**Kick-off: AC servo motor, 2 kW, 100 mm frame**

Our machine-building customers need a compact servo motor for feed axes and indexing drives. It runs from our existing 400 V class drive, which supplies 7.1 A continuously and 21.3 A at peak. The drive also handles stopping and models the winding's heat. No brake or fan is wanted.

**Performance.** 6.37 N m at 3000 rpm, 19.1 N m peak, and 5000 rpm at most with less torque. The shaft must bear 490 N across it, 16 mm from its tip, and 98 N along it either way. The bearings should last 20,000 hours at rated speed under those loads. Position feedback is 20 bits a turn, over RS-485 from a 5 V supply.

**What it must fit.**
- A 100 mm square flange with a 95 h7 pilot, and four M8 screws on a 115 mm circle.
- A 22 h6 shaft, 45 mm long, with an open keyway for an 8 x 7 key and an M4 thread in its end.
- Our present cables, which need an MS3102A20-18P power receptacle and an MS3102A20-29P encoder receptacle, both facing up.

**Limits.** At most 220 mm behind the mounting face, 110 mm above the shaft axis, and 7 kg.

**Environment.** IP65 with cables fitted, shaft included. It must hold rated torque continuously in a 40 °C room, bolted to a painted plate of 300 x 300 x 12 mm.

**Service.** A customer's technician must be able to change the encoder without disturbing the rotor or its bearings.

**Volume and cost.** 20,000 a year. This is a middle-priced product: cost counts, but not ahead of smooth running. We are a motor maker. Tools made for this frame alone can be paid for. An automatic assembly line can't, so final assembly is by hand, with presses and screwdrivers.

The designer's answer:

**Torque from a 100 mm square**

The flange fixes the frame, so torque has to come from length. 6.37 N m at 3000 rpm (314 rad/s) is 2.0 kW. Inside 100 mm I can fit a core of 89 mm with a 54 mm bore, and I make it 80.85 mm long. Rated torque then asks for a shear in the air gap of 6.37 / (2π × 0.027² × 0.081) = 17 kPa, which a closed motor without a fan can hold if its slots are well filled.

I choose twelve teeth and ten poles, one coil to a tooth. Eight poles would lower the winding factor from 0.93 to 0.87. Each pole would also carry a quarter more flux, so the yoke would thicken into the coils' room.

Slot fill decides how the stator is built. One side of a coil has about 50 mm² of room. A one-piece core would have to be wound through its slot mouths, and a 3 mm lane for the needle takes some 17 mm² of that. About 23 turns would fit instead of 35, and copper loss would rise by about half. Twelve separate segments fill well, but the roundness of the bore then hangs on twelve joints.

So I split the core the other way. A star of teeth, joined by 0.5 mm bridges, keeps the bore in one piece. Finished coils slide on from outside, and a yoke ring is pressed over the teeth's ends. The bridges leak some magnet flux, which counts against peak torque. Both stacks are 231 stamped sheets of 0.35 mm M270-35A.

Each coil has 35 turns of 1 mm self-bonding wire, with four in series a phase. I estimate 1.04 N m per ampere with hot magnets. Rated torque then takes 6.1 A, or about 6.3 A with drag and iron loss. At 5000 rpm the back EMF between lines is 1.04 × 524 / √3 = 314 V, or about 345 V with cold magnets, inside the 400 V class. A phase has about 29 m of wire and 0.89 Ω when hot, so copper loses 3 × 6.3² × 0.89 = 106 W.

The rotor carries two rows of ten magnets, 4 mm thick. Cogging repeats every 6 degrees, so I turn the rows 3 degrees against each other. The rotor's field is steady, so its core can be thick DC01 sheets of 1.9 mm, 44 of them. At 5000 rpm a 13 g magnet pulls outward with about 85 N. Ten of them put 85 × 10 / 2π = 135 N of hoop force into 0.3 x 40.5 mm of glass tape, or 11 MPa. That leaves 0.7 mm of air.

**Holding a steel core in hot aluminium**

The housing is 133 mm long. Die cast, it would need about 1.5 degrees of draft, or 3.5 mm a side, which is about as much as the thinnest wall over its bores. An extrusion in 6063-T6 has no draft, conducts heat well, and brings its four screw channels with it. After that it is sawn, bored, milled, tapped and painted.

A shrink fit is the obvious way to hold the core. But aluminium outgrows steel by about 0.001 mm per kelvin on 89 mm, so a fit of 0.09 mm is gone after some 90 K, and sooner at the loose end of its tolerance. Instead I leave 0.08 mm of play, fill it with heat-conducting epoxy and cure that at 120 °C. At every lower temperature the housing shrinks onto the core.

A 5 x 5 x 12 key backs up the bond. It meets the yoke over 7 mm of straight flank and 1 mm of depth at a radius of 44 mm, so peak torque alone gives 435 N / 7 mm² = 62 MPa. The key also turns the leads to their window.

The end shields are A380 die castings with turned 90 mm spigots. Four M5 screws hold each one. At their radius of 53 mm, peak torque is 358 N. With 4 kN in each screw and a friction of 0.12, the joint holds 1.9 kN.

**Shaft, bearings and seal**

The bearing centres are 118 mm apart, and the side load acts 48 mm ahead of the front one. The front bearing therefore carries 490 × 166 / 118 = 689 N and the rear one 199 N. I put a 6205 in front and a 6203 behind. With about 200 N of thrust and preload, the 6205's equivalent load is some 785 N. Its 14 kN rating then gives roughly 31,500 hours at 3000 rpm. Bending in the C45 shaft at that bearing is 23.5 N m / 1536 mm³ = 15 MPa. Even a notch factor of 5 at the circlip's groove makes only 75 MPa, against some 250 in fatigue.

The front bearing is fixed. A shoulder and a circlip hold its inner ring, and a retainer clamps its outer ring, which stands 0.3 mm proud of the hub. The rear one floats against a wave washer of 100 N, because shaft and housing grow differently. An O-ring in its seat keeps the ring from creeping.

The lip seal runs on a 24 mm track, so the 25 mm bearing passes clear over it. The track begins at the mounting face, and for that the flange is 13.5 mm thick. With 12 mm, seal, track and bearing would all sit 1.5 mm further forward and leave only 43.5 mm of 22 h6. At 5000 rpm the lip sees 6.3 m/s, so the track is induction-hardened to 55 HRC and ground.

**Twenty bits on a shaft that moves**

A disc fixed straight to the motor shaft is cheapest. But over 130 mm and 60 K, housing and shaft part by about 0.09 mm. My optical gap is 0.5 mm, so it would change by nearly a fifth, and every tolerance from the front bearing to the board would come on top. I therefore give the encoder two 6801 bearings of its own and tie its body to the bracket with a flat spring, soft in every direction except turning. Even so, I expect as little as 0.05 mm of gap with every tolerance against it. So the heights from hub to scanner need closer tolerances, or the board a shim, before release.

The disc has 1024 lines, and 1024 steps in each make 20 bits. It is centred within 0.002 mm, which at a track radius of 14.5 mm is still 23 counts, so the controller, still to come, must keep a correction table.

The hub sits on a 1:10 taper under one M4 screw. For service, the technician takes off the cover, the harness plug, two tether screws and that M4 screw. An M5 screw in the hub's own thread then presses it off, against a short M4 grub screw put into the shaft's end first to protect the thread there. The new hub is turned to the rotor while a direct current holds the rotor still.

**Getting the wires out dry**

Phase leads run from a ring-shaped board behind the coils through a sleeved window into a die-cast pedestal under the power receptacle. The earth lead has a screw of its own on the housing. The pedestal is earthed through two bare feet that stand through its gasket. The encoder receptacle sits on the die-cast cover, and its harness has a loop so that it can be plugged in before the cover closes.

O-rings of 1.5 mm cord in 1.15 mm of room, a squeeze of 23%, seal three spigots. Flat NBR gaskets seal the pedestal and both receptacles. The end screws lie outside the sealed bore.

**Building it by hand**

Coils, stator, rotor, encoder and cover are each finished aside. The stator is potted in its own mould, so no resin reaches the housing's threads. It is bonded into the housing, and the leads are fed out while the rear is open. Flange and rotor go in from the front on a guide, because the magnets pull hard. Then come the bracket, pedestal, encoder and cover.

**Check against the brief**

- Rated torque: met by calculation, 6.3 A against 7.1, to be tested.
- Peak torque: not shown. I estimate 20.6 N m at 21.3 A against 19.1, too close for an estimate: saturation and leakage have to be worked out.
- Voltage and top speed: not shown. To about 345 V of back EMF with cold magnets comes the winding's inductive drop under load, which I must still calculate.
- Position feedback: missed so far. Disc and scanner allow 20 bits by calculation, but the model has no interpolation or RS-485 chips. Their circuit has to be worked out: it must divide each line by 1024 at 85 kHz, hold the correction table, run from 5 V and bear 98 °C. Resolution and accuracy are then to be tested.
- Mounting and receptacles: met, with a 100 mm flange, 95 h7 pilot, four 9 mm holes on 115 mm, and both named receptacles facing up.
- Shaft: met, with 22 h6 over all 45 mm before the mounting face, an open keyway 8 mm wide and an M4 end thread.
- Size: met, 200.5 of 220 mm behind the face and 97 of 110 mm above the axis.
- Mass: met, estimated at 6.2 kg against 7: cores and shaft 2.9, aluminium 1.6, copper 0.6, the rest 0.9, and 0.2 in hand.
- Shaft loads and bearing life: met by calculation, about 31,500 hours against 20,000; grease life to be tested.
- IP65: to be tested.
- Continuous duty at 40 °C: to be tested. I expect the winding near 125 °C and the encoder near 98 °C, where its plugs allow 105 °C.
- Encoder change: met, though it needs a current source for alignment and a fresh correction table, which awaits the board's circuit.
- Hand assembly: met, with an oven for the stator's bond, a camera for the disc and a guide for the rotor.
- Cost and volume: not costed. Parts, tools and the hand time for 20,000 a year need working out.
- Smooth running: to be tested, after a calculation of the cogging left.

The thin margin is heat. A bright plate instead of a painted one would add 12 to 15 K and take the encoder's plugs past their limit, so such a mounting needs derating. The NBR shaft seal also runs close to its usual 100 °C, and must become FKM if tests show more. With no sensor in the winding, protection rests on the drive's heat model and a thermistor on the encoder board, whose reading can't reach the drive until the board's circuit is worked out.

design.py (build123d, millimetres) builds the pieces and their assembly, and ends with product, the parts list, where each made piece names the folder of its shop programs. Its other words: bodies: what moves as one, the first standing still; joins: how the copies of a body hold; joints: a tree, each at 0 in the pose drawn; flexible: thin and springy; cables: drawn only; order: each copy with the way it comes from, and how far; show: about six seconds of the product at work; stands: false if it is held, hung or bolted down; mounted: what a wall, door or bench holds; in_place: wound, tied or threaded where it sits; yearly: how many are made in a year; spec: the ratings, loads, sizes and flows of such a product; drives: what moves each axis; tools: tool points with their payload. Part 1 of 2:

FILE: design.py
"""AC servo motor, 100 mm frame: 2 kW, 3000 rpm, 6.37 N m, 400 V class, 20-bit encoder, IP65.

Every piece that is centred on the shaft has z along it, toward the rear, and y up.
"""
from functools import cache
from math import atan2, cos, degrees, hypot, radians, sin, sqrt, tan

from build123d import *


# ---------------------------------------------------------------- threads, casting and seals
PITCH = {2: 0.4, 2.5: 0.45, 3: 0.5, 4: 0.7, 5: 0.8}
CLEAR = {2: 2.4, 2.5: 2.9, 3: 3.4, 4: 4.5, 5: 5.5}
STOCK, CORED_LEAD = 0.5, 2.5  # machining stock on the die castings, and the smallest cored hole
DRAFT_OUT, DRAFT_IN, DRAFT_STEP, BLEND = 1.5, 3, 7, 0.8
LEAD = 0.5  # lead-in chamfers
PRESS, BEARING_PRESS = 0.04, 0.01  # interference, on the diameter
SLIP, SPIGOT_PLAY, COVER_PLAY, GLUE_PLAY = 0.04, 0.02, 0.1, 0.03  # play, on the diameter; the end shields' spigots are H7/h6
CORD, RING_GROOVE_W, RING_GROOVE_DEPTH, RING_LAND = 1.5, 2.15, 1.15, 1.2  # O-ring grooves
GASKET_T, GASKET_FITTED, GASKET_W, GASKET_BORE = 1, 0.8, 39, 29.5

# ---------------------------------------------------------------- front flange: 115 bolt circle, 95 h7 pilot (IEC 60072 F115)
FRAME, FLANGE_T, FLANGE_CORNER = 100, 13.5, 7
BOLT_CIRCLE, BOLT_HOLE = 115, 9
PILOT_D, PILOT_H, PILOT_CHAMFER = 95, 5, 0.8
RIM_BORE, DISH_D, TERRACE_D, TERRACE_H, NOSE_D, NOSE_H = 85, 78, 56, 2.5, 46, 4.5
SEAL_D, SEAL_W, SEAL_AT, SEAL_LIP_BORE = 40, 7, 1.5, 36  # deep enough for its track to begin at the mounting face
TIE_OUT, TIE_ASIDE, TIE_POCKET_W, TIE_POCKET_DEPTH, TIE_SCREW_L = 45.5, 28, 9.6, 7, 16
FRONT_BEARING, FRONT_BEARING_AT, BEARING_RELIEF_D = (25, 52, 15), 11.5, 46  # 6205
FLANGE_WALL, FLANGE_HUB_D, RIB_T, RIB_COUNT, BOSS_D = 5, 58, 2.4, 8, 6
HUB_POCKET_R, RAIL_POCKET_R, POCKET_W = 23.1, 47.9, 3  # cored arcs under the bearing and under the housing's rails
HUB_ARCS, FLANGE_ARCS, BRACKET_ARCS = [(-14, 14), (31, 59)], [(18, 25), (40, 72)], [(18, 25), (53, 72)]  # from and to, in each quarter
SPIGOT_D, SPIGOT_BORE, SPIGOT_L = 90, 85, 5
DOWEL_D, DOWEL_L, DOWEL_HOLE, DOWEL_OUT = 3, 10, 3.1, 4
RETAINER_D, RETAINER_BORE, RETAINER_T, RETAINER_CIRCLE, RETAINER_THREAD = 70, 45, 2.66, 59, 8
RETAINER_PINCH = 0.3  # the outer ring stands so far proud of the hub (0.13 at the least), so the screws clamp it and not the hub

# ---------------------------------------------------------------- housing
HOUSING_L, RELIEF_R, RAIL_R, RIB_R = 133, 7.5, 3, 0.6
GROOVES = [(7.5, 12.5, 2), (14.5, 20, 3.5)]  # from, to and depth, each side of the middle land
TIE_GROOVE = (22, 24.5, 2.2)  # a third one beside the screw channel
HOUSING_BORE, STACK_SHOULDER, TIE_THREAD = 87, 27, 14
STATOR_KEY_W, STATOR_KEY_L, STATOR_KEY_AT, STATOR_KEYWAY_DEPTH = 5, 12, 115, 1.2  # DIN 6885 A, in a slot under the pedestal
WINDOW_W, WINDOW_L, WINDOW_BEHIND = 12, 9, 10  # from the pedestal's centre
LABEL_W, LABEL_L, LABEL_T, LABEL_CORNER, LABEL_AT = 38, 26, 0.2, 1.5, 58

# ---------------------------------------------------------------- rear bracket
BRACKET_T, EAR_T = 9, 4
REAR_BEARING, REAR_BEARING_IN, REAR_HUB_L, REAR_HUB_D = (17, 40, 12), 3.5, 16, 46  # 6203
WAVES, WAVE_D, WAVE_BORE, WAVE_T, WAVE_FITTED, WAVE_FREE = 4, 39, 33, 0.45, 1.5, 2.6  # preloads both bearings with 100 N
RECESS_D, RECESS_DEPTH, WELL_D, BRACKET_WALL, SHAFT_HOLE, TETHER_THREAD = 68, 5, 46, 3, 17, 6.5
SEAT_RING_BORE = 39.5  # the O-ring round the rear bearing
TETHER_PAD_D, TETHER_PAD_H = 7, 0.6  # two pads hold the tether's blades clear of the floor

# ---------------------------------------------------------------- encoder cover, pedestal, receptacles
COVER_L, DRUM_D, FIN_D, FIN_T, FIN_BLEND, FINS_A_TURN, FINS_LEFT_OUT, COVER_DRAFT = 45, 68.8, 74.6, 3.4, 1.4, 28, 6, 0.8
BLOCK_W, BLOCK_TOP, BLOCK_ROOM, ENCODER_SOCKET_AT = 40, 49.5, 31, 181
COVER_BORE, COVER_WALL, COVER_SPIGOT_L, COVER_RIM_D, COVER_RIM_T = 61.6, 3, 4.7, 76, 5
COVER_CIRCLE, COVER_EAR_D, COVER_THREAD, BLOCK_POCKET_DEPTH = 85, 9, 6.2, 6.5
PEDESTAL_W, PEDESTAL_H, PEDESTAL_CORNER, PEDESTAL_DRAFT, PEDESTAL_AT = 40, 22.5, 4, 1, 125.5
PEDESTAL_ROOM, PEDESTAL_FLOOR, PEDESTAL_SLOT_L, PEDESTAL_SLOT_CORNER, PEDESTAL_SCREWS = 34, 3, 30, 3, 23
FOOT_D, FOOT_HOLE, SPOT_D, SPOT_DEPTH = 7.5, 7.9, 8.5, 0.3  # bare feet and screw seats that earth the pedestal
SOCKET_W, SOCKET_T, SOCKET_HOLES, SOCKET_THREAD_D, SOCKET_H = 38.1, 3, 29.4, 31.75, 19.8  # MS3102A, shell 20: the cable's plug screws onto 1 1/4-18 UNEF
SOCKET_PITCH, SOCKET_TURNS, SOCKET_THREAD_DEPTH = 25.4 / 18, 10, 0.75
SOCKET_BACK_D, SOCKET_BACK_L, CUP_L, SOCKET_TAP, SOCKET_BOSS_D, SPRING_WASHER_T = 28.6, 6, 4, 7, 6.4, 1
CONTACT_12, CONTACT_16, CONTACT_R = (2.4, 3.4), (1.6, 2.4), 8  # pin and solder cup of sizes 12 and 16
LUG_T, LUG_H, TOOTHED_WASHER_T, LEAD_D, SIGNAL_D, HARNESS_BEND = 0.8, 6, 0.5, 2, 1, 3.9
SLEEVE_T, SLEEVE_AT, SLEEVE_L = 0.5, 44, 8.5  # lines the lead window

# ---------------------------------------------------------------- shaft: 22 h6, keyway for a DIN 6885 8 x 7 key
SHAFT_D, SHAFT_OUT, KEY_W, KEY_DEPTH, KEY_L, END_THREAD = 22, 45, 8, 4, 32, 10
TRACK_D, TRACK_L, TRACK_LEAD = 24, 8, 1.5  # the seal's track: the bearing passes clear over it, and its shoulder keeps a coupling off the seal
COLLAR_D, CORE_SEAT_D, CORE_SEAT_SPARE, NECK_D, THROAT_D = 31, 26, 2.4, 22, 16
STUB_D, STUB_L, STUB_TAPER, STUB_DRAW = 9, 12, 1 / 10, 1  # the encoder's taper, and the room left to draw its hub on
CLIP_GROOVE_D, CLIP_GROOVE_W, CLIP_T = 23.9, 1.3, 1.2  # DIN 471, 25 x 1.2

# ---------------------------------------------------------------- stator and rotor
SHEET_T, SHEETS, TEETH, POLES = 0.35, 231, 12, 10
STATOR_D, STATOR_BORE, YOKE_BORE, TOOTH_W, TOOTH_TIP, TOOTH_END = 89, 54, 80.4, 7.4, 28.2, 41.5
STAR_PRESS, NOTCH_PLAY = 0.03, 0.02  # over the teeth's ends, and beside them
SLOT_MOUTH, BRIDGE_T, SLOT_CORNER = 4, 0.5, 0.25
CORE_PLAY = 0.08  # on the diameter; epoxy fills it and is cured at 120 C, so the housing grips the core at every lower temperature
LINER_T, LINER_OUT, LINER_GAP, LINER_PLAY, POTTING_D = 0.25, 2, 0.3, 0.05, 86
SADDLE_T, SADDLE_R, CHEEK_H, INNER_CHEEK, OUTER_CHEEK = 3, 1, 9, (11, 1), (7, 1.2)  # cheeks: width and thickness
COIL_T, WIRE_D, TAIL = 5.2, 1.1, (6.4, 37)  # 35 turns of 1 mm wire, where 38 would fit; hot, they give 1.04 N m an ampere, and 20.6 N m at 21.3 A
LINK_BOARD_D, LINK_BOARD_BORE, BOARD_T, TAIL_HOLE, LEAD_PAD_R, LEAD_HOLE = 86, 54, 1.6, 1.4, 36.2, 1.8
PHASE_TEETH = {"U": (0, 1, 7, 6), "V": (3, 2, 8, 9), "W": (11, 10, 4, 5)}  # each phase's teeth, from its lead to the star point
ROTOR_SHEET_T, ROTOR_SHEETS, ROTOR_AT = 1.9, 44, 39.5  # the rotor's field is steady, so its sheets are thick; each row is stacked to length, 40.7 to 42.7
MAGNET_SEAT, MAGNET_W, MAGNET_T, MAGNET_EDGE, MAGNET_CROWN, MAGNET_L, SKEW = 22, 12.8, 4, 1.6, 7, 40.5, 3
PIP_H, WRAP_T, BALANCE_D, BALANCE_T = 0.7, 0.3, 50, 4
BALANCE_BORE = CORE_SEAT_D - 0.03  # tighter than the core, as aluminium lets go when it is hot
CORE_KEY_W, CORE_KEY_H, CORE_KEYWAY_DEPTH, CORE_KEY_PLAY = 4, 1.5, 1.8, 0.1  # a tab of each sheet keys the core and sets the skew

# ---------------------------------------------------------------- encoder
ENCODER_D, ENCODER_BEARING, ENCODER_BEARINGS_AT, SPACER_BORE = 47, (12, 21, 5), (2, 8.5), 12.1  # 6801 C3
PRELOAD_WAVES, PRELOAD_D, PRELOAD_BORE, PRELOAD_T, PRELOAD_FREE = 3, 20.6, 16.6, 0.2, 2.3  # presses the outer rings apart with 17 N
ENCODER_HUB_D, BODY_FRONT, LIP_BORE, PLATE_T, LEG_SPAN, LEG_D, LEG_THREAD = 27, 1, 18.6, 3.5, 38, 5.6, 6.5
TETHER_T, TETHER_W, TETHER_BORE, TETHER_SPAN, TETHER_TAB_W, TETHER_EAR, TETHER_SLOT = 0.3, 33.6, 17, 54, 6, (10, 6.4), 2.6
BLADE_W, BLADE_L, BLADE_GAP = 0.8, 25.2, 1.2  # 105 N/mm across the shaft, so 0.03 of run-out makes 3 N; 830 N m a radian against turning
HUB_L, HUB_COLLAR_D, HUB_FLANGE_D, HUB_FLANGE_T, HUB_SLOT, JACK_THREAD = 20, 14.5, 21, 1.5, (2.6, 1.2), 5  # slot: width and depth
DISC_AT, DISC_D, DISC_T, TRACK_R, DISC_PLAY = 16, 33.2, 1, 14.5, 0.2  # the play is the room in which the track is centred
SCANNER_W, SCANNER_T, SCANNER_GAP = 5, 0.9, 0.5
DUST_RING_T, POST_R, POST_D, POST_THREAD, BOARD_HOLE, BOARD_EYE = 1.5, 19.6, 4.4, 5.5, 2.4, 12.8
EMITTER_D, EMITTER_H, EMITTER_FLANGE, EMITTER_PITCH, EMITTER_LEGS = 4.7, 4.7, (5.4, 0.4), 2.54, 2.5  # TO-46 can with a lens
EMITTER_HOLE, EMITTER_RELIEF_D, EMITTER_RELIEF_R, EMITTER_LEAD_D = 4.75, 6.35, 14.9, 0.8
HEADER_PITCH, HEADER_ENDS, HEADER_DEPTH, HEADER_H, HEADER_FLOOR, PLUG_OUT = 1.25, 4.6, 5.45, 6.55, 1.5, 2  # Molex CLIK-Mate
HARNESS_WAYS, HARNESS_XY, EMITTER_WAYS, EMITTER_XY = 5, (0, 11.8), 2, (9, -16)
THERMISTOR, THERMISTOR_XY = (2, 1.25, 0.8), (-14, 4)  # chip size 0805


# ---------------------------------------------------------------- stations behind the mounting face, and patterns
def polar(radius, angle):
    return radius * cos(radians(angle)), radius * sin(radians(angle))


def rotated(point, angle):
    return polar(hypot(*point), degrees(atan2(point[1], point[0])) + angle)


def lean(depth, draft):
    return depth * tan(radians(draft))


HALF = FRAME / 2
BOLT_XY = polar(BOLT_CIRCLE / 2, 45)[0]
RAIL = BOLT_XY - RELIEF_R
SEAL_END = SEAL_AT + SEAL_W
FRONT_BEARING_END = FRONT_BEARING_AT + FRONT_BEARING[2]
HUB_END = FRONT_BEARING_END - RETAINER_PINCH
STACK_AT, STACK_L = FLANGE_T + STACK_SHOULDER, SHEETS * SHEET_T
STACK_END = STACK_AT + STACK_L
COIL_IN, COIL_OUT, COIL_ASIDE = TOOTH_TIP + LINER_T + LINER_PLAY, YOKE_BORE / 2 - LINER_T - LINER_PLAY, TOOTH_W / 2 + LINER_T + LINER_PLAY
ROTOR_L = ROTOR_SHEETS * ROTOR_SHEET_T
LINK_BOARD_AT = STACK_END + CHEEK_H
BRACKET_AT = FLANGE_T + HOUSING_L
REAR_BEARING_AT = BRACKET_AT - REAR_BEARING_IN - REAR_BEARING[2]
COVER_AT = BRACKET_AT + BRACKET_T
LAND = BRACKET_T - RECESS_DEPTH
WAVE_SEAT = WAVE_FITTED - REAR_BEARING_IN
SEAT_RING_AT = -REAR_BEARING_IN - REAR_BEARING[2] / 2
ENCODER_AT = BRACKET_AT + LAND + TETHER_T
ENCODER_TOP = ENCODER_BEARINGS_AT[1] + ENCODER_BEARING[2]
PLATE_AT = ENCODER_TOP - PLATE_T
SPACER_AT = ENCODER_BEARINGS_AT[0] + ENCODER_BEARING[2]
SPACER_L = ENCODER_BEARINGS_AT[1] - SPACER_AT
BLADE_SLOT_R = TETHER_W / 2 - BLADE_W - BLADE_GAP / 2
POST_TOP = DISC_AT + DISC_T + SCANNER_GAP + SCANNER_T
ENCODER_BOARD_AT = ENCODER_AT + POST_TOP
PEDESTAL_FOOT = HALF + GASKET_FITTED
PEDESTAL_TOP = PEDESTAL_FOOT + PEDESTAL_H

TIES = [rotated((TIE_OUT, TIE_ASIDE), 90 * k) for k in range(4)]
BOLTS = [polar(BOLT_CIRCLE / 2, 45 + 90 * k) for k in range(4)]
DOWEL = (TIE_ASIDE, TIE_OUT)
RETAINER_SCREWS = [polar(RETAINER_CIRCLE / 2, 45 + 90 * k) for k in range(4)]
COVER_SCREWS = [polar(COVER_CIRCLE / 2, 45 + 90 * k) for k in range(4)]
TETHER_SCREWS = [(0, side * TETHER_SPAN / 2) for side in (1, -1)]
LEGS = [(side * LEG_SPAN / 2, 0) for side in (1, -1)]
POSTS = [polar(POST_R, 90 + 120 * k) for k in range(3)]
SCAN = (0, -TRACK_R)
SOCKET_SCREWS = [(x * SOCKET_HOLES / 2, y * SOCKET_HOLES / 2) for x, y in ((1, 1), (-1, 1), (-1, -1), (1, -1))]
PEDESTAL_HOLES = [(side * PEDESTAL_SCREWS / 2, 0) for side in (1, -1)]
EARTH = (0, 0)
TOOTH_TURNS = [-360 / TEETH * k for k in range(TEETH)]
TAILS = [[rotated((side * TAIL[0], TAIL[1]), turn) for side in (-1, 1)] for turn in TOOTH_TURNS]
LEAD_PADS = {phase: rotated((0, LEAD_PAD_R), TOOTH_TURNS[teeth[0]]) for phase, teeth in PHASE_TEETH.items()}
POWER_CONTACTS = [(0, 0), *(polar(CONTACT_R, 45 * k) for k in range(8))]
PHASE_CONTACTS, EARTH_CONTACT = {"U": 0, "V": 1, "W": 5}, 3
ENCODER_CONTACTS = [(0, 0), *(polar(4.4, 90 + 72 * k) for k in range(5)), *(polar(8.8, -90 + 360 / 11 * k) for k in range(11))]
UP = (Align.CENTER, Align.CENTER, Align.MIN)

# ---------------------------------------------------------------- turned contours, as (radius, z)
FLANGE_FACE = [(FRAME * 0.7, 0), (PILOT_D / 2, 0), (PILOT_D / 2, PILOT_CHAMFER - PILOT_H), (PILOT_D / 2 - 2 * PILOT_CHAMFER, -PILOT_H - PILOT_CHAMFER)]
SEAL_SEAT = [(SEAL_D / 2 + 2 * LEAD, -NOSE_H - LEAD), (SEAL_D / 2, LEAD - NOSE_H), (SEAL_D / 2, SEAL_END), (SEAL_LIP_BORE / 2, SEAL_END), (SEAL_LIP_BORE / 2, FRONT_BEARING_AT)]
FRONT_BEARING_SEAT = [(FRONT_BEARING[1] / 2 + LEAD, HUB_END), (FRONT_BEARING[1] / 2, HUB_END - LEAD), (FRONT_BEARING[1] / 2, FRONT_BEARING_AT),
                      (BEARING_RELIEF_D / 2, FRONT_BEARING_AT), (BEARING_RELIEF_D / 2, FRONT_BEARING_AT - 1), (SEAL_LIP_BORE / 2 - 1, FRONT_BEARING_AT - 1)]
REAR_BEARING_SEAT = [(REAR_BEARING[1] / 2 + 2 * LEAD, -REAR_HUB_L - LEAD), (REAR_BEARING[1] / 2, LEAD - REAR_HUB_L), (REAR_BEARING[1] / 2, WAVE_SEAT),
                     (SHAFT_HOLE / 2, WAVE_SEAT), (SHAFT_HOLE / 2, WAVE_SEAT + BRACKET_WALL + 1)]
RECESS = [(RECESS_D / 2 + LEAD, BRACKET_T), (RECESS_D / 2, BRACKET_T - 2 * LEAD), (RECESS_D / 2, LAND), (WELL_D / 2 - 1, LAND)]
HOUSING_FRONT_BORE = [(SPIGOT_D / 2 + LEAD, 0), (SPIGOT_D / 2, 2 * LEAD), (SPIGOT_D / 2, SPIGOT_L + LEAD), (HOUSING_BORE / 2 - LEAD, SPIGOT_L + LEAD + 2)]
HOUSING_REAR_BORE = [(SPIGOT_D / 2 + LEAD, HOUSING_L), (SPIGOT_D / 2, HOUSING_L - 2 * LEAD), (SPIGOT_D / 2, HOUSING_L - SPIGOT_L - LEAD),
                     (STATOR_D / 2, HOUSING_L - SPIGOT_L - 3 * LEAD), (STATOR_D / 2, STACK_SHOULDER), (HOUSING_BORE / 2 - LEAD, STACK_SHOULDER)]
FRONT_SEAT_D, REAR_SEAT_D, HUB_SEAT_D = (bearing[0] + BEARING_PRESS for bearing in (FRONT_BEARING, REAR_BEARING, ENCODER_BEARING))
SHAFT_STEPS = [(SHAFT_D, -SHAFT_OUT), (TRACK_D, 0), (FRONT_SEAT_D, TRACK_L), (COLLAR_D, FRONT_BEARING_END),
               (CORE_SEAT_D + PRESS, ROTOR_AT - BALANCE_T), (NECK_D, ROTOR_AT + ROTOR_L + BALANCE_T + CORE_SEAT_SPARE), (REAR_SEAT_D, REAR_BEARING_AT),
               (THROAT_D, REAR_BEARING_AT + REAR_BEARING[2] + 1), (STUB_D, ENCODER_AT - STUB_DRAW)]  # diameter, and where it begins
SHAFT_END = ENCODER_AT + STUB_L
STUB = [((STUB_D - z * STUB_TAPER) / 2, ENCODER_AT + z) for z in (-STUB_DRAW, STUB_L - 0.3)]
SEAT_RING_GROOVE = (REAR_BEARING[1] / 2 + RING_GROOVE_DEPTH, SEAT_RING_AT - RING_GROOVE_W / 2, SEAT_RING_AT + RING_GROOVE_W / 2)
ENCODER_SEAT_R = (ENCODER_BEARING[1] + GLUE_PLAY) / 2
ENCODER_SEAT = [(ENCODER_SEAT_R + 0.6, ENCODER_TOP + 0.3), (ENCODER_SEAT_R, ENCODER_TOP - 0.3), (ENCODER_SEAT_R, ENCODER_BEARINGS_AT[0]),
                (LIP_BORE / 2, ENCODER_BEARINGS_AT[0]), (LIP_BORE / 2, BODY_FRONT - 0.5)]
HUB_OUTSIDE = [(HUB_SEAT_D / 2 - 0.3, 0), (HUB_SEAT_D / 2, 0.5), (HUB_SEAT_D / 2, ENCODER_TOP), (HUB_COLLAR_D / 2, ENCODER_TOP),
               (HUB_COLLAR_D / 2, DISC_AT - HUB_FLANGE_T), (HUB_FLANGE_D / 2, DISC_AT - HUB_FLANGE_T), (HUB_FLANGE_D / 2, DISC_AT),
               (ENCODER_BEARING[0] / 2, DISC_AT), (ENCODER_BEARING[0] / 2, HUB_L - 0.3), (ENCODER_BEARING[0] / 2 - 0.3, HUB_L)]
HUB_BORE = [(STUB_D / 2 + 0.3, 0), *[((STUB_D - z * STUB_TAPER) / 2, z) for z in (0.3, STUB_L + STUB_DRAW)], (JACK_THREAD / 2, STUB_L + STUB_DRAW)]


def spigot_contour(diameter, face, length, reach, play=SPIGOT_PLAY):
    """From the tip of a spigot that stands length (signed) off face, out over that face to the radius reach."""
    r, way = (diameter - play) / 2, 1 if length > 0 else -1
    return [(r - 5, face + length), (r - 0.3, face + length), (r, face + length - way * LEAD), (r, face), (reach, face)]


def ring_groove(diameter, face, way):
    """Root radius and the two flanks of a spigot's O-ring groove."""
    return diameter / 2 - RING_GROOVE_DEPTH, face + way * RING_LAND, face + way * (RING_LAND + RING_GROOVE_W)


def drilled_depth(size, thread):
    return thread + 3 * PITCH[size]


# ---------------------------------------------------------------- sketches and cutters that several pieces share
def outline(points, plane=Plane.XY):
    """A polygon through (u, v) or (u, v, corner radius)."""
    with BuildSketch(plane) as sketch:
        Polygon(*[p[:2] for p in points], align=None)
        for radius in sorted({p[2] for p in points if len(p) > 2}):
            corners = sketch.vertices()
            fillet([min(corners, key=lambda v: hypot(v.X - p[0], v.Y - p[1])) for p in points if p[2:] == (radius,)], radius)
    return sketch.sketch


def section(points):
    return outline(points, Plane.XZ)


def turned_off(contour, toward):
    """The section of what a facing cut removes: all between the contour and the level z = toward."""
    return section([*contour, (contour[-1][0], toward), (contour[0][0], toward)])


def bored_out(contour):
    """The section of what a boring cut removes: all between the contour and the axis."""
    return section([*contour, (0, contour[-1][1]), (0, contour[0][1])])


def groove_section(root, one, other, opens=1):
    """opens: 1 outward, on a shaft; -1 inward, in a bore."""
    return section([(root, one), (root + 3 * opens, one), (root + 3 * opens, other), (root, other)])


def drilled(diameter, depth):
    """A blind hole with the drill's point, down from z = 0."""
    with BuildPart() as hole:
        revolve(section([(0, 0), (diameter / 2, 0), (diameter / 2, -depth), (0, -depth - diameter / 2 / tan(radians(59)))]), Axis.Z)
    return hole.part


def tapped(size, thread):
    """A blind tapped hole, down from z = 0."""
    with BuildPart() as hole:
        add(drilled(size - PITCH[size], drilled_depth(size, thread)))
        with Locations((0, 0, -thread)):
            Cylinder(size / 2, thread, align=UP)
    return hole.part


def cross_outline():
    """The body's square with its four corners relieved for the mounting bolts."""
    corner = [(HALF, RAIL, RAIL_R), (RAIL, RAIL, RELIEF_R), (RAIL, HALF, RAIL_R)]
    return [(*rotated((u, v), 90 * k), r) for k in range(4) for u, v, r in corner]


def socket_room(width, plane):
    """The hollow under a receptacle: a square less the four screw bosses."""
    boss, half = SOCKET_HOLES / 2 - SOCKET_BOSS_D / 2, width / 2
    corner = [(half, boss, 1.5), (boss, boss, 2), (boss, half, 1.5)]
    return outline([(*rotated((u, v), 90 * k), r) for k in range(4) for u, v, r in corner], plane)


def ribs(inner, outer, root, top, first=0):
    """Radial ribs between a hub and a rim, from the level root to the level top."""
    with BuildPart() as fan:
        with BuildSketch(Plane.XY.offset(root)):
            with PolarLocations((inner + outer) / 2, RIB_COUNT, first):
                Rectangle(outer - inner, RIB_T + 2 * lean(abs(top - root), DRAFT_IN))
        extrude(amount=abs(top - root), dir=(0, 0, 1 if top > root else -1), taper=DRAFT_IN)
    return fan.part


def pins(points, diameter, root, top, draft=DRAFT_IN):
    """Drafted round bosses, or the die's pins for cored holes, of that diameter at their tips."""
    foot = diameter / 2 + lean(abs(top - root), draft)
    with BuildPart() as pin:
        revolve(section([(0, root), (foot, root), (diameter / 2, top), (0, top)]), Axis.Z)
    with BuildPart() as group:
        with Locations(*points):
            add(pin.part)
    return group.part


def quarters(point):
    return [rotated(point, 90 * k) for k in range(4)]


def arc_pockets(radius, arcs, mouth, floor):
    """Cored arcs round the axis, from the level mouth to the level floor."""
    with BuildPart() as pockets:
        with BuildSketch(Plane.XY.offset(mouth)), PolarLocations(0, 4):
            for start, end in arcs:
                SlotArc(Edge.make_circle(radius, start_angle=start, end_angle=end), POCKET_W)
        extrude(amount=abs(floor - mouth), dir=(0, 0, 1 if floor > mouth else -1), taper=DRAFT_IN)
        fillet(pockets.edges().filter_by_position(Axis.Z, floor - 0.01, floor + 0.01), BLEND)
    return pockets.part


# ---------------------------------------------------------------- the body
@cache
def flange_casting():
    """The front flange as it leaves the die, which parts at the plate's rear face."""
    back, tip, hub = FLANGE_T + STOCK, FLANGE_T + SPIGOT_L + STOCK, HUB_END + STOCK
    step, floor = lean(TERRACE_H, DRAFT_STEP), FRONT_BEARING_AT - STOCK
    pilot, spigot, seat = PILOT_D / 2 + STOCK, SPIGOT_D / 2 + STOCK, FRONT_BEARING[1] / 2 - STOCK
    with BuildPart() as casting:
        with BuildSketch(Plane.XY.offset(back)):
            RectangleRounded(FRAME, FRAME, FLANGE_CORNER)
            Circle(SPIGOT_D / 2, mode=Mode.SUBTRACT)
        extrude(amount=back + STOCK, dir=(0, 0, -1), taper=DRAFT_OUT)
        revolve(section([
            (SEAL_D / 2 - STOCK, -NOSE_H), (NOSE_D / 2, -NOSE_H, 0.8), (NOSE_D / 2 + step, -TERRACE_H, 0.8),
            (TERRACE_D / 2, -TERRACE_H, 0.8), (TERRACE_D / 2 + step, 0, 0.8), (DISH_D / 2 - step, 0, 0.8),
            (DISH_D / 2, -TERRACE_H, 0.8), (RIM_BORE / 2 - step, -TERRACE_H, 0.8), (RIM_BORE / 2, -PILOT_H, 0.8),
            (pilot, -PILOT_H), (pilot + lean(PILOT_H, DRAFT_IN), 0), (spigot + lean(SPIGOT_L, DRAFT_IN), back),
            (spigot, tip), (SPIGOT_BORE / 2, tip), (SPIGOT_BORE / 2 - lean(tip - FLANGE_WALL, DRAFT_IN), FLANGE_WALL, 1.5),
            (FLANGE_HUB_D / 2 + lean(hub - FLANGE_WALL, DRAFT_IN), FLANGE_WALL, 1.5), (FLANGE_HUB_D / 2, hub),
            (seat, hub), (seat - lean(hub - floor, DRAFT_IN), floor + 2 * STOCK), (SEAL_LIP_BORE / 2 - STOCK, floor + 2 * STOCK),
            (SEAL_LIP_BORE / 2 - STOCK - lean(4, DRAFT_STEP), SEAL_END - STOCK), (SEAL_D / 2 - STOCK - lean(SEAL_END + NOSE_H, DRAFT_IN), SEAL_END - STOCK)]), Axis.Z)
        add(ribs(FLANGE_HUB_D / 2 - 1, SPIGOT_BORE / 2 + 1, FLANGE_WALL - 1, FLANGE_T))
        fillet(casting.edges(Select.NEW), BLEND)
        add(pins(RETAINER_SCREWS, BOSS_D, FLANGE_WALL - 1, hub, DRAFT_OUT))
        add(arc_pockets(HUB_POCKET_R, HUB_ARCS, floor + 2 * STOCK, FLANGE_WALL - 1), mode=Mode.SUBTRACT)
        add(arc_pockets(RAIL_POCKET_R, FLANGE_ARCS, back, FLANGE_WALL), mode=Mode.SUBTRACT)
        add(pins(quarters((RAIL - 3.5, TIE_OUT)), POCKET_W, back, FLANGE_WALL), mode=Mode.SUBTRACT)
        add(pins(BOLTS, BOLT_HOLE - 2, back, -STOCK), mode=Mode.SUBTRACT)
        add(pins(TIES, CLEAR[5] - 1.3, back, TIE_POCKET_DEPTH), mode=Mode.SUBTRACT)
        with BuildSketch(Plane.XY.offset(TIE_POCKET_DEPTH)):
            with PolarLocations(0, 4), Locations((TIE_OUT + TIE_POCKET_W / 2, TIE_ASIDE)):
                SlotCenterToCenter(TIE_POCKET_W, TIE_POCKET_W - lean(TIE_POCKET_DEPTH, DRAFT_IN))
        extrude(amount=TIE_POCKET_DEPTH + STOCK, dir=(0, 0, -1), taper=-DRAFT_IN, mode=Mode.SUBTRACT)
    return casting.part


def make_front_flange():
    with BuildPart() as flange:
        add(flange_casting())
        revolve(turned_off(FLANGE_FACE, -2 * PILOT_H), Axis.Z, mode=Mode.SUBTRACT)
        revolve(bored_out(SEAL_SEAT), Axis.Z, mode=Mode.SUBTRACT)
        revolve(turned_off(spigot_contour(SPIGOT_D, FLANGE_T, SPIGOT_L, FRAME * 0.7), 2 * HUB_END), Axis.Z, mode=Mode.SUBTRACT)
        revolve(groove_section(*ring_groove(SPIGOT_D, FLANGE_T, 1)), Axis.Z, mode=Mode.SUBTRACT)
        split(bisect_by=Plane.XY.offset(HUB_END), keep=Keep.BOTTOM)
        revolve(bored_out(FRONT_BEARING_SEAT), Axis.Z, mode=Mode.SUBTRACT)
        with Locations(Plane.XY.offset(FLANGE_T)):
            with Locations(*BOLTS):
                Hole(BOLT_HOLE / 2, FLANGE_T)
            with Locations(*TIES):
                Hole(CLEAR[5] / 2, FLANGE_T - TIE_POCKET_DEPTH + 1)
        with Locations(Plane.XY.offset(HUB_END)), Locations(*RETAINER_SCREWS):
            add(tapped(3, RETAINER_THREAD), mode=Mode.SUBTRACT)
    return flange.part


def housing_profile():
    """The extruded section: the cross, grooved on both sides, with its bore and four screw channels."""
    cuts = [(-b, -a, depth) for a, b, depth in reversed(GROOVES)] + GROOVES + [TIE_GROOVE]
    side = [(HALF - deep, v, RIB_R) for a, b, depth in cuts for deep, v in ((0, a), (depth, a), (depth, b), (0, b))]
    half = side + cross_outline()[:6]
    with BuildSketch() as profile:
        add(outline(half + [(-u, -v, r) for u, v, r in half]))
        Circle(HOUSING_BORE / 2, mode=Mode.SUBTRACT)
        with Locations(*TIES):
            Circle((5 - PITCH[5]) / 2, mode=Mode.SUBTRACT)
    return profile.sketch


def make_housing():
    roof = Plane((0, HALF, PEDESTAL_AT - FLANGE_T), x_dir=(1, 0, 0), z_dir=(0, 1, 0))
    with BuildPart() as housing:
        extrude(housing_profile(), HOUSING_L, dir=(0, 0, 1))
        revolve(bored_out(HOUSING_FRONT_BORE), Axis.Z, mode=Mode.SUBTRACT)
        revolve(bored_out(HOUSING_REAR_BORE), Axis.Z, mode=Mode.SUBTRACT)
        with Locations((0, 0, 0), (0, 0, HOUSING_L - TIE_THREAD)), Locations(*TIES):
            Cylinder(5 / 2, TIE_THREAD, align=UP, mode=Mode.SUBTRACT)
        with Locations((*DOWEL, HOUSING_L)):
            add(drilled(DOWEL_D, DOWEL_L - DOWEL_OUT + 1), mode=Mode.SUBTRACT)
        with BuildSketch(roof):  # lead window, slot for the stator's key, pedestal screws and earth screw
            with Locations((0, -WINDOW_BEHIND)):
                SlotOverall(WINDOW_W, WINDOW_L)
            with Locations((0, PEDESTAL_AT - STATOR_KEY_AT)):
                SlotOverall(STATOR_KEY_L, STATOR_KEY_W, rotation=90)
            with Locations(*PEDESTAL_HOLES, EARTH):
                Circle(4 / 2)
        extrude(amount=-10, mode=Mode.SUBTRACT)
    return housing.part


@cache
def bracket_casting():
    """The rear bracket as it leaves the die, which parts at the plate's front face."""
    front, back, tip = -STOCK, BRACKET_T + STOCK, -SPIGOT_L - STOCK
    spigot, seat, recess = SPIGOT_D / 2 + STOCK, REAR_BEARING[1] / 2 - STOCK, RECESS_D / 2 - STOCK
    floor = LAND - TETHER_PAD_H
    well, web, ditch = WAVE_SEAT + BRACKET_WALL, floor - BRACKET_WALL, BRACKET_T - BRACKET_WALL
    with BuildPart() as casting:
        with BuildSketch(Plane.XY.offset(front)):
            add(outline(cross_outline()))
            Circle(SPIGOT_D / 2, mode=Mode.SUBTRACT)
        extrude(amount=back - front, dir=(0, 0, 1), taper=DRAFT_OUT)
        revolve(section([
            (seat, -REAR_HUB_L), (REAR_HUB_D / 2, -REAR_HUB_L), (REAR_HUB_D / 2 + lean(REAR_HUB_L, DRAFT_IN), WAVE_SEAT, 1),
            (WELL_D / 2 + BRACKET_WALL, WAVE_SEAT, 1), (WELL_D / 2 + BRACKET_WALL + lean(BRACKET_WALL, DRAFT_STEP), web, 1),
            (RECESS_D / 2 + BRACKET_WALL, web, 1), (RECESS_D / 2 + BRACKET_WALL + lean(ditch - web, DRAFT_STEP), ditch, 1),
            (SPIGOT_BORE / 2 - lean(ditch - tip, DRAFT_IN), ditch, 1), (SPIGOT_BORE / 2, tip), (spigot, tip),
            (spigot + lean(SPIGOT_L, DRAFT_IN), front), (spigot, back), (recess, back), (recess - lean(RECESS_DEPTH, DRAFT_STEP), floor),
            (WELL_D / 2, floor), (WELL_D / 2 - lean(BRACKET_WALL, DRAFT_STEP), well, 1), (SHAFT_HOLE / 2 - 2 * STOCK, well),
            (SHAFT_HOLE / 2 - STOCK, WAVE_SEAT - STOCK), (seat - lean(REAR_HUB_L, DRAFT_IN), WAVE_SEAT - STOCK)]), Axis.Z)
        add(ribs(REAR_HUB_D / 2, RECESS_D / 2 + BRACKET_WALL - 1, web + 1, -SPIGOT_L + 1, first=180 / RIB_COUNT))
        add(pins(COVER_SCREWS, 7.4, ditch + 1, -3, DRAFT_OUT))
        add(pins(TETHER_SCREWS, TETHER_PAD_D, web + 1, -SPIGOT_L - 1))
        add(pins(TETHER_SCREWS, TETHER_PAD_D, floor - 1, LAND + STOCK, DRAFT_STEP))
        add(arc_pockets(RAIL_POCKET_R, BRACKET_ARCS, front, ditch), mode=Mode.SUBTRACT)
        add(pins(quarters(DOWEL), CORED_LEAD, front, ditch - 1, 2), mode=Mode.SUBTRACT)  # one is drilled out for the dowel
        add(pins(COVER_SCREWS, CORED_LEAD, back, 2, 2), mode=Mode.SUBTRACT)
        notch = [(TIE_OUT - TIE_POCKET_W / 2, TIE_ASIDE - TIE_POCKET_W / 2, TIE_POCKET_W / 2), (FRAME * 0.6, TIE_ASIDE - TIE_POCKET_W / 2),
                 (FRAME * 0.6, BOLT_XY), (TIE_OUT - TIE_POCKET_W / 2, BOLT_XY)]
        with BuildSketch(Plane.XY.offset(EAR_T)):
            with PolarLocations(0, 4):
                add(outline(notch))
        extrude(amount=BRACKET_T, dir=(0, 0, 1), taper=-DRAFT_IN, mode=Mode.SUBTRACT)
    return casting.part


def make_rear_bracket():
    with BuildPart() as bracket:
        add(bracket_casting())
        revolve(turned_off(spigot_contour(SPIGOT_D, 0, -SPIGOT_L, FRAME * 0.62), -2 * REAR_HUB_L), Axis.Z, mode=Mode.SUBTRACT)
        revolve(groove_section(*ring_groove(SPIGOT_D, 0, -1)), Axis.Z, mode=Mode.SUBTRACT)
        revolve(bored_out(REAR_BEARING_SEAT), Axis.Z, mode=Mode.SUBTRACT)
        revolve(groove_section(*SEAT_RING_GROOVE, opens=-1), Axis.Z, mode=Mode.SUBTRACT)  # its O-ring keeps the floating ring from creeping
        split(bisect_by=Plane.XY.offset(BRACKET_T), keep=Keep.BOTTOM)
        revolve(bored_out(RECESS), Axis.Z, mode=Mode.SUBTRACT)
        with Locations(Plane.XY.offset(BRACKET_T)):
            with Locations(*TIES):
                Hole(CLEAR[5] / 2, BRACKET_T)
            with Locations(DOWEL):
                Hole(DOWEL_HOLE / 2, BRACKET_T)
            with Locations(*COVER_SCREWS):
                add(tapped(4, COVER_THREAD), mode=Mode.SUBTRACT)
        with Locations(Plane.XY.offset(LAND)), Locations(*TETHER_SCREWS):
            add(tapped(3, TETHER_THREAD), mode=Mode.SUBTRACT)
    return bracket.part


def cover_roof(height=BLOCK_TOP):
    return Plane((0, height, ENCODER_SOCKET_AT - COVER_AT), x_dir=(1, 0, 0), z_dir=(0, 1, 0))


@cache
def cover_core():
    """The drum's hollow, which the die's main core forms."""
    mouth, floor = -COVER_SPIGOT_L - STOCK, COVER_L - COVER_WALL
    with BuildPart() as core:
        revolve(bored_out([(COVER_BORE / 2, mouth), (COVER_BORE / 2 - lean(floor - mouth, DRAFT_OUT), floor)]), Axis.Z)
        fillet(core.edges().sort_by(Axis.Z)[-1], 1.5)
    return core.part


@cache
def cover_shaft():
    """The way from the receptacle down into the drum, which a slide forms."""
    with BuildPart() as way:
        extrude(socket_room(BLOCK_ROOM, cover_roof(BLOCK_TOP + 2)), BLOCK_TOP - 22, dir=(0, -1, 0), taper=2)
    return way.part


def cover_outline(z):
    """Drum, fins and block at the level z; the draft takes the same off every face."""
    pitch, less = 360 / FINS_A_TURN, lean(z + STOCK, COVER_DRAFT)
    first, top, drum = 90 + pitch * (FINS_LEFT_OUT + 1) / 2, BLOCK_TOP + STOCK + lean(COVER_L - z, COVER_DRAFT), DRUM_D / 2 - less
    with BuildSketch(Plane.XY.offset(z)) as finned:
        with Locations(Rot(0, 0, 90)):
            Circle(drum)
        with Locations(*[Rot(0, 0, first + pitch * k) for k in range(FINS_A_TURN - FINS_LEFT_OUT)]), Locations((FIN_D / 2 - less - 3, 0)):
            RectangleRounded(6, FIN_T - 2 * less, 1.3 - less)
        with Locations((0, top / 2)):
            RectangleRounded(BLOCK_W - 2 * less, top, 1.3 - less)
        fillet(finned.vertices().filter_by(lambda v: abs(hypot(v.X, v.Y) - drum) < 0.01), FIN_BLEND + less)
    return finned.sketch


@cache
def cover_casting():
    """The encoder cover as it leaves the die, which parts at the rim's front face."""
    with BuildPart() as casting:
        loft([cover_outline(-STOCK), cover_outline(COVER_L)], ruled=True)
        with BuildSketch(Plane.XY.offset(-STOCK)) as rim:
            Circle(COVER_RIM_D / 2)
            with PolarLocations(COVER_CIRCLE / 2 - 3, 4, 45):
                SlotCenterToCenter(6, COVER_EAR_D)
            fillet(rim.vertices().filter_by(lambda v: abs(hypot(v.X, v.Y) - COVER_RIM_D / 2) < 0.01), 1.5)
        extrude(amount=COVER_RIM_T + STOCK, taper=DRAFT_IN)
        spigot = RECESS_D / 2 + STOCK
        revolve(bored_out([(spigot, -COVER_SPIGOT_L - STOCK), (spigot + lean(COVER_SPIGOT_L, DRAFT_IN), -STOCK)]), Axis.Z)
        with BuildSketch(Plane.XY.offset(-STOCK)) as pocket:  # cores the block's front out
            Rectangle(BLOCK_W - 2 * COVER_WALL + 1, BLOCK_TOP - COVER_WALL, align=(Align.CENTER, Align.MIN))
            Circle(RECESS_D / 2 + 2, mode=Mode.SUBTRACT)
            fillet(pocket.vertices(), 1.5)
        extrude(amount=BLOCK_POCKET_DEPTH + STOCK, taper=4, mode=Mode.SUBTRACT)
        fillet(casting.edges().filter_by_position(Axis.Z, BLOCK_POCKET_DEPTH - 0.01, BLOCK_POCKET_DEPTH + 0.01), BLEND)
        add(cover_core(), mode=Mode.SUBTRACT)
        add(cover_shaft(), mode=Mode.SUBTRACT)
    return casting.part


def make_encoder_cover():
    with BuildPart() as cover:
        add(cover_casting())
        revolve(turned_off(spigot_contour(RECESS_D, 0, -COVER_SPIGOT_L, FRAME * 0.56, COVER_PLAY), -COVER_L), Axis.Z, mode=Mode.SUBTRACT)
        revolve(groove_section(*ring_groove(RECESS_D, 0, -1)), Axis.Z, mode=Mode.SUBTRACT)
        split(bisect_by=cover_roof(), keep=Keep.BOTTOM)
        with Locations(*COVER_SCREWS):
            Cylinder(CLEAR[4] / 2, COVER_RIM_T, align=UP, mode=Mode.SUBTRACT)
        with Locations(cover_roof()), Locations(*SOCKET_SCREWS):
            add(tapped(3, SOCKET_TAP), mode=Mode.SUBTRACT)
    return cover.part


@cache
def pedestal_casting():
    """The pedestal as it leaves the die, which parts at its foot."""
    with BuildPart() as casting:
        with BuildSketch(Plane.XY.offset(-STOCK)):
            RectangleRounded(PEDESTAL_W, PEDESTAL_W, PEDESTAL_CORNER)
        extrude(amount=PEDESTAL_H + 2 * STOCK, taper=PEDESTAL_DRAFT)
        extrude(socket_room(PEDESTAL_ROOM, Plane.XY.offset(PEDESTAL_H + STOCK)), PEDESTAL_H + STOCK - PEDESTAL_FLOOR, dir=(0, 0, -1), taper=2.2, mode=Mode.SUBTRACT)
        fillet(casting.edges().filter_by_position(Axis.Z, PEDESTAL_FLOOR - 0.01, PEDESTAL_FLOOR + 0.01), BLEND)
        with BuildSketch(Plane.XY.offset(-STOCK)):
            RectangleRounded(WINDOW_W, PEDESTAL_SLOT_L, PEDESTAL_SLOT_CORNER)
        extrude(amount=PEDESTAL_FLOOR + STOCK, taper=-6, mode=Mode.SUBTRACT)
        add(pins(PEDESTAL_HOLES, FOOT_D + 2 * STOCK, 0, -GASKET_FITTED - STOCK, DRAFT_STEP))
    return casting.part


def make_pedestal():
    with BuildPart() as pedestal:
        add(pedestal_casting())
        split(bisect_by=Plane.XY, keep=Keep.TOP)
        split(bisect_by=Plane.XY.offset(PEDESTAL_H), keep=Keep.BOTTOM)
        with BuildSketch(), Locations(*PEDESTAL_HOLES):  # two feet stand through the gasket on the bare roof
            Circle(FOOT_D / 2)
        extrude(amount=-GASKET_FITTED)
        with Locations(Plane.XY.offset(PEDESTAL_FLOOR + 1)), Locations(*PEDESTAL_HOLES):
            CounterBoreHole(CLEAR[4] / 2, SPOT_D / 2, SPOT_DEPTH + 1)
        with Locations(Plane.XY.offset(PEDESTAL_H)), Locations(*SOCKET_SCREWS):
            add(tapped(3, SOCKET_TAP), mode=Mode.SUBTRACT)
    return pedestal.part


def make_pedestal_gasket():
    with BuildPart() as gasket:
        with BuildSketch():
            RectangleRounded(GASKET_W, GASKET_W, PEDESTAL_CORNER)
            RectangleRounded(WINDOW_W, PEDESTAL_SLOT_L, PEDESTAL_SLOT_CORNER, mode=Mode.SUBTRACT)
            with Locations(*PEDESTAL_HOLES):
                Circle(FOOT_HOLE / 2, mode=Mode.SUBTRACT)
        extrude(amount=GASKET_T)
    return gasket.part


def make_receptacle_gasket():
    with BuildPart() as gasket:
        with BuildSketch():
            RectangleRounded(GASKET_W, GASKET_W, PEDESTAL_CORNER)
            Circle(GASKET_BORE / 2, mode=Mode.SUBTRACT)
            with Locations(*SOCKET_SCREWS):
                Circle(CLEAR[3] / 2, mode=Mode.SUBTRACT)
        extrude(amount=GASKET_T)
    return gasket.part


def make_label():
    with BuildPart() as label:
        with BuildSketch():
            RectangleRounded(LABEL_W, LABEL_L, LABEL_CORNER)
        extrude(amount=LABEL_T)
    return label.part


def make_bearing_retainer():
    with BuildPart() as retainer:
        with BuildSketch():
            Circle(RETAINER_D / 2)
            Circle(RETAINER_BORE / 2, mode=Mode.SUBTRACT)
            with Locations(*RETAINER_SCREWS):
                Circle(CLEAR[3] / 2, mode=Mode.SUBTRACT)
        extrude(amount=RETAINER_T)
    return retainer.part


# ---------------------------------------------------------------- the stator
def star_outline():
    """Twelve teeth, open to the outside, with a thin bridge from shoe to shoe."""
    half = 180 / TEETH
    shoe = lean(TOOTH_TIP, half) - SLOT_MOUTH / 2 / cos(radians(half))
    right = [rotated((-SLOT_MOUTH / 2, STATOR_BORE / 2 + BRIDGE_T), -half), (shoe, TOOTH_TIP), (TOOTH_W / 2, TOOTH_TIP, SLOT_CORNER), (TOOTH_W / 2, TOOTH_END + 1)]
    tooth = right + [(-x, *rest) for x, *rest in reversed(right)]
    with BuildSketch() as star:
        add(outline([(*rotated(p[:2], 360 / TEETH * k), *p[2:]) for k in range(TEETH) for p in tooth]))
        Circle(TOOTH_END + STAR_PRESS / 2, mode=Mode.INTERSECT)
    return star.sketch


def make_stator_lamination():
    """The inner sheet of the core. Finished coils are slid onto its teeth, and the yoke is pressed over their ends."""
    with BuildPart() as lamination:
        with BuildSketch():
            add(star_outline())
            Circle(STATOR_BORE / 2, mode=Mode.SUBTRACT)
        extrude(amount=SHEET_T)
    return lamination.part


def yoke_outline():
    with BuildSketch() as notched:
        Circle(YOKE_BORE / 2)
        with PolarLocations(TOOTH_END, TEETH):
            Rectangle(TOOTH_W, TOOTH_W + NOTCH_PLAY)
        Circle(TOOTH_END, mode=Mode.INTERSECT)
    with BuildSketch() as yoke:
        Circle((STATOR_D - CORE_PLAY) / 2)
        with Locations((0, STATOR_D / 2)):
            Rectangle(STATOR_KEY_W + SLIP, 2 * STATOR_KEYWAY_DEPTH, mode=Mode.SUBTRACT)
        add(notched.sketch, mode=Mode.SUBTRACT)
    return yoke.sketch


def make_yoke_lamination():
    with BuildPart() as lamination:
        extrude(yoke_outline(), SHEET_T, dir=(0, 0, 1))
    return lamination.part


def coil_wedge():
    """The room of one coil, across the axis, about the tooth on +y."""
    flank = [(lean(y, 180 / TEETH) - (LINER_T + LINER_GAP / 2) / cos(radians(180 / TEETH)), y) for y in (COIL_IN, COIL_OUT + 1)]
    with BuildSketch() as wedge:
        Polygon(*flank, *[(-x, y) for x, y in reversed(flank)], align=None)
        Circle(COIL_OUT, mode=Mode.INTERSECT)
    return wedge.sketch


def coil_side():
    with BuildSketch() as side:
        add(coil_wedge())
        split(bisect_by=Plane.YZ.offset(COIL_ASIDE))
    return side.sketch


@cache
def make_slot_liner():
    """Paper folded shut round one side of a coil, from the core's middle; it stands out at both ends."""
    with BuildPart() as liner:
        with BuildSketch():
            offset(coil_side(), LINER_T)
            add(coil_side(), mode=Mode.SUBTRACT)
        extrude(amount=STACK_L / 2 + LINER_OUT, both=True)
    return liner.part

@cache
def make_insulator():
    """One end of a bobbin: a saddle on the tooth's end between two cheeks. The outer cheek passes through the yoke's notch."""
    with BuildPart() as insulator:
        with Locations((0, (TOOTH_TIP + COIL_OUT) / 2 - 0.1)):
            Box(TOOTH_W, COIL_OUT - TOOTH_TIP + 0.3, SADDLE_T, align=UP)
        fillet(insulator.edges().filter_by(Axis.Y).group_by(Axis.Z)[-1], SADDLE_R)
        with BuildSketch():
            with Locations((0, TOOTH_TIP - INNER_CHEEK[1] / 2)):
                Rectangle(*INNER_CHEEK)
            with Locations((0, COIL_OUT + OUTER_CHEEK[1] / 2)):
                Rectangle(*OUTER_CHEEK)
        extrude(amount=CHEEK_H, taper=0.6)
    return insulator.part


@cache
def make_coil():
    """The winding of one tooth, from the core's front face, with its two tails to the rear."""
    window = (2 * COIL_ASIDE, STACK_L + 2 * SADDLE_T)
    with BuildPart() as coil:
        with BuildSketch(Plane((0, TOOTH_TIP, STACK_L / 2), x_dir=(1, 0, 0), z_dir=(0, 1, 0))):
            RectangleRounded(2 * lean(COIL_OUT, 180 / TEETH), window[1] + 2 * COIL_T, COIL_T)
            RectangleRounded(*window, SADDLE_R, mode=Mode.SUBTRACT)
        extrude(amount=TOOTH_END - TOOTH_TIP)
        extrude(Pos(0, 0, -CHEEK_H) * coil_wedge(), STACK_L + 2 * CHEEK_H, dir=(0, 0, 1), mode=Mode.INTERSECT)
        with Locations(*[(side * TAIL[0], TAIL[1], STACK_L) for side in (-1, 1)]):
            Cylinder(WIRE_D / 2, CHEEK_H + BOARD_T + 1, align=UP)
    return coil.part


def make_potting():
    """Resin round both winding heads and in all that is left of the slots, from the core's front face."""
    with BuildPart() as resin:
        with Locations((0, 0, -CHEEK_H), (0, 0, STACK_L)):
            add(make_ring(STATOR_BORE, POTTING_D, CHEEK_H))
        with BuildSketch():
            with PolarLocations(STATOR_BORE / 2 + BRIDGE_T, TEETH, 180 / TEETH):
                Rectangle(YOKE_BORE / 2, SLOT_MOUTH, align=(Align.MIN, Align.CENTER))
            Circle(YOKE_BORE / 2, mode=Mode.INTERSECT)
        extrude(amount=STACK_L)
        with PolarLocations(0, TEETH):
            with Locations((0, 0, STACK_L / 2)), Locations(Rot(0, 0, 0), Rot(0, 180, 0)):
                add(make_slot_liner(), mode=Mode.SUBTRACT)
            add(make_coil(), mode=Mode.SUBTRACT)
            with Locations(Rot(0, 180, 0), Pos(0, 0, STACK_L)):
                add(make_insulator(), mode=Mode.SUBTRACT)
    return resin.part


def link_board_holes():
    return [*[(p, TAIL_HOLE) for pair in TAILS for p in pair], *[(p, LEAD_HOLE) for p in LEAD_PADS.values()]]


def make_connection_board():
    with BuildPart() as board:
        with BuildSketch():
            Circle(LINK_BOARD_D / 2)
            Circle(LINK_BOARD_BORE / 2, mode=Mode.SUBTRACT)
            for place, diameter in link_board_holes():
                with Locations(place):
                    Circle(diameter / 2, mode=Mode.SUBTRACT)
        extrude(amount=BOARD_T)
    return board.part


# ---------------------------------------------------------------- the rotor
def shaft_contour():
    """The shaft's outside from tip to stub, with a lead-in on every step."""
    points = []
    for (before, _), (d, start), (after, end) in zip([(0, 0), *SHAFT_STEPS], SHAFT_STEPS, SHAFT_STEPS[1:]):
        rise, ahead = min(LEAD, (d - before) / 4), {SHAFT_D: 2 * LEAD, TRACK_D: TRACK_LEAD}.get(d, LEAD)
        points += [(d / 2 - rise, start), (d / 2, start + ahead)] if d > before else [(d / 2, start)]
        points += [(d / 2, end - LEAD), (d / 2 - min(LEAD, (d - after) / 4), end)] if d > after else [(d / 2, end)]
    return [*points, *STUB, (STUB[-1][0] - 0.3, SHAFT_END)]


def make_shaft():
    with BuildPart() as shaft:
        revolve(bored_out(shaft_contour()), Axis.Z)
        revolve(groove_section(CLIP_GROOVE_D / 2, FRONT_BEARING_AT - CLIP_GROOVE_W, FRONT_BEARING_AT), Axis.Z, mode=Mode.SUBTRACT)
        with BuildSketch(Plane((0, KEY_DEPTH - SHAFT_D / 2, -SHAFT_OUT), x_dir=(0, 0, 1), z_dir=(0, -1, 0))):
            SlotOverall(2 * KEY_L, KEY_W)  # left empty: the key comes with the coupling
        extrude(amount=KEY_DEPTH, mode=Mode.SUBTRACT)
        with BuildSketch(Plane((0, CORE_KEYWAY_DEPTH - CORE_SEAT_D / 2, (ROTOR_AT + REAR_BEARING_AT) / 2), x_dir=(0, 0, 1), z_dir=(0, -1, 0))):
            SlotCenterToCenter(REAR_BEARING_AT - ROTOR_AT, CORE_KEY_W)
        extrude(amount=KEY_DEPTH, mode=Mode.SUBTRACT)
        with Locations(Plane.XY.offset(SHAFT_END), Plane((0, 0, -SHAFT_OUT), z_dir=(0, 0, -1))):
            add(tapped(4, END_THREAD), mode=Mode.SUBTRACT)
    return shaft.part


def pole_turn(magnet):
    """The angle of each magnet, the front row first."""
    return 360 / POLES * magnet + SKEW * (magnet // POLES - 0.5)


def rotor_outline():
    """Ten flat seats, with a pip between each two that locates the magnets. They lie half the skew off the key, and the rear row is turned over."""
    edge = MAGNET_W / 2 + 0.05
    seat = [(MAGNET_SEAT + PIP_H, -edge), (MAGNET_SEAT, -edge), (MAGNET_SEAT, edge), (MAGNET_SEAT + PIP_H, edge)]
    return [rotated(p, pole_turn(k)) for k in range(POLES) for p in seat]


def rotor_bore():
    with BuildSketch() as bore:
        Circle(CORE_SEAT_D / 2)
        with Locations((0, -CORE_SEAT_D / 2)):
            RectangleRounded(CORE_KEY_W - CORE_KEY_PLAY, 2 * CORE_KEY_H, 0.5, mode=Mode.SUBTRACT)
    return bore.sketch


def make_rotor_lamination():
    with BuildPart() as lamination:
        with BuildSketch():
            add(outline(rotor_outline()))
            add(rotor_bore(), mode=Mode.SUBTRACT)
        extrude(amount=ROTOR_SHEET_T)
    return lamination.part


def make_magnet():
    """A loaf on its flat base; the thin edges lower the cogging."""
    crown = MAGNET_SEAT + MAGNET_T
    shoulder = sqrt(crown ** 2 - (MAGNET_CROWN / 2) ** 2) - MAGNET_SEAT
    with BuildPart() as magnet:
        with BuildSketch():
            with BuildLine():
                Polyline((shoulder, MAGNET_CROWN / 2), (MAGNET_EDGE, MAGNET_W / 2), (0, MAGNET_W / 2), (0, -MAGNET_W / 2), (MAGNET_EDGE, -MAGNET_W / 2), (shoulder, -MAGNET_CROWN / 2))
                ThreePointArc((shoulder, -MAGNET_CROWN / 2), (MAGNET_T, 0), (shoulder, MAGNET_CROWN / 2))
            make_face()
        extrude(amount=MAGNET_L, dir=(0, 0, 1))
    return magnet.part


def make_ring(bore, outside, height):
    with BuildPart() as ring:
        with BuildSketch():
            Circle(outside / 2)
            Circle(bore / 2, mode=Mode.SUBTRACT)
        extrude(amount=height)
    return ring.part


def make_rotor_wrap():
    return make_ring(2 * (MAGNET_SEAT + MAGNET_T), 2 * (MAGNET_SEAT + MAGNET_T + WRAP_T), ROTOR_L)


def make_balance_plate():
    with BuildPart() as plate:
        add(make_ring(BALANCE_BORE, BALANCE_D, BALANCE_T))
        chamfer(plate.edges().filter_by(GeomType.CIRCLE), LEAD)
    return plate.part


# ---------------------------------------------------------------- the encoder
@cache
def encoder_body_casting():
    """The encoder's body as it leaves the die, which parts at the plate's front face."""
    seat, floor = ENCODER_BEARING[1] / 2 - STOCK, ENCODER_BEARINGS_AT[0] + STOCK
    with BuildPart() as casting:
        revolve(section([
            (LIP_BORE / 2 - 2 * STOCK, BODY_FRONT), (ENCODER_HUB_D / 2, BODY_FRONT), (ENCODER_HUB_D / 2 + lean(PLATE_AT, DRAFT_IN), PLATE_AT, 1), (ENCODER_D / 2, PLATE_AT),
            (ENCODER_D / 2 - lean(PLATE_T, DRAFT_IN), ENCODER_TOP), (seat, ENCODER_TOP), (seat - lean(ENCODER_TOP - floor, DRAFT_IN), floor), (LIP_BORE / 2 - STOCK, floor)]), Axis.Z)
        add(pins(LEGS, LEG_D, PLATE_AT + 1, 0))
        add(pins(POSTS, POST_D, ENCODER_TOP - 1, POST_TOP + STOCK, DRAFT_OUT))
    return casting.part


def make_encoder_body():
    """One seat takes both bearings; the posts that set the scanner's gap are faced with it."""
    with BuildPart() as body:
        add(encoder_body_casting())
        revolve(bored_out(ENCODER_SEAT), Axis.Z, mode=Mode.SUBTRACT)
        split(bisect_by=Plane.XY.offset(POST_TOP), keep=Keep.BOTTOM)
        with Locations(Plane.XY.offset(POST_TOP)), Locations(*POSTS):
            add(tapped(2, POST_THREAD), mode=Mode.SUBTRACT)
        with Locations(*LEGS), Locations(Rot(180, 0, 0)):
            add(tapped(2.5, LEG_THREAD), mode=Mode.SUBTRACT)
        with Locations((0, -EMITTER_RELIEF_R)):
            Cylinder(EMITTER_RELIEF_D / 2, PLATE_AT, align=UP, mode=Mode.SUBTRACT)
        with Locations(SCAN):
            Cylinder(EMITTER_HOLE / 2, ENCODER_TOP, align=UP, mode=Mode.SUBTRACT)
    return body.part
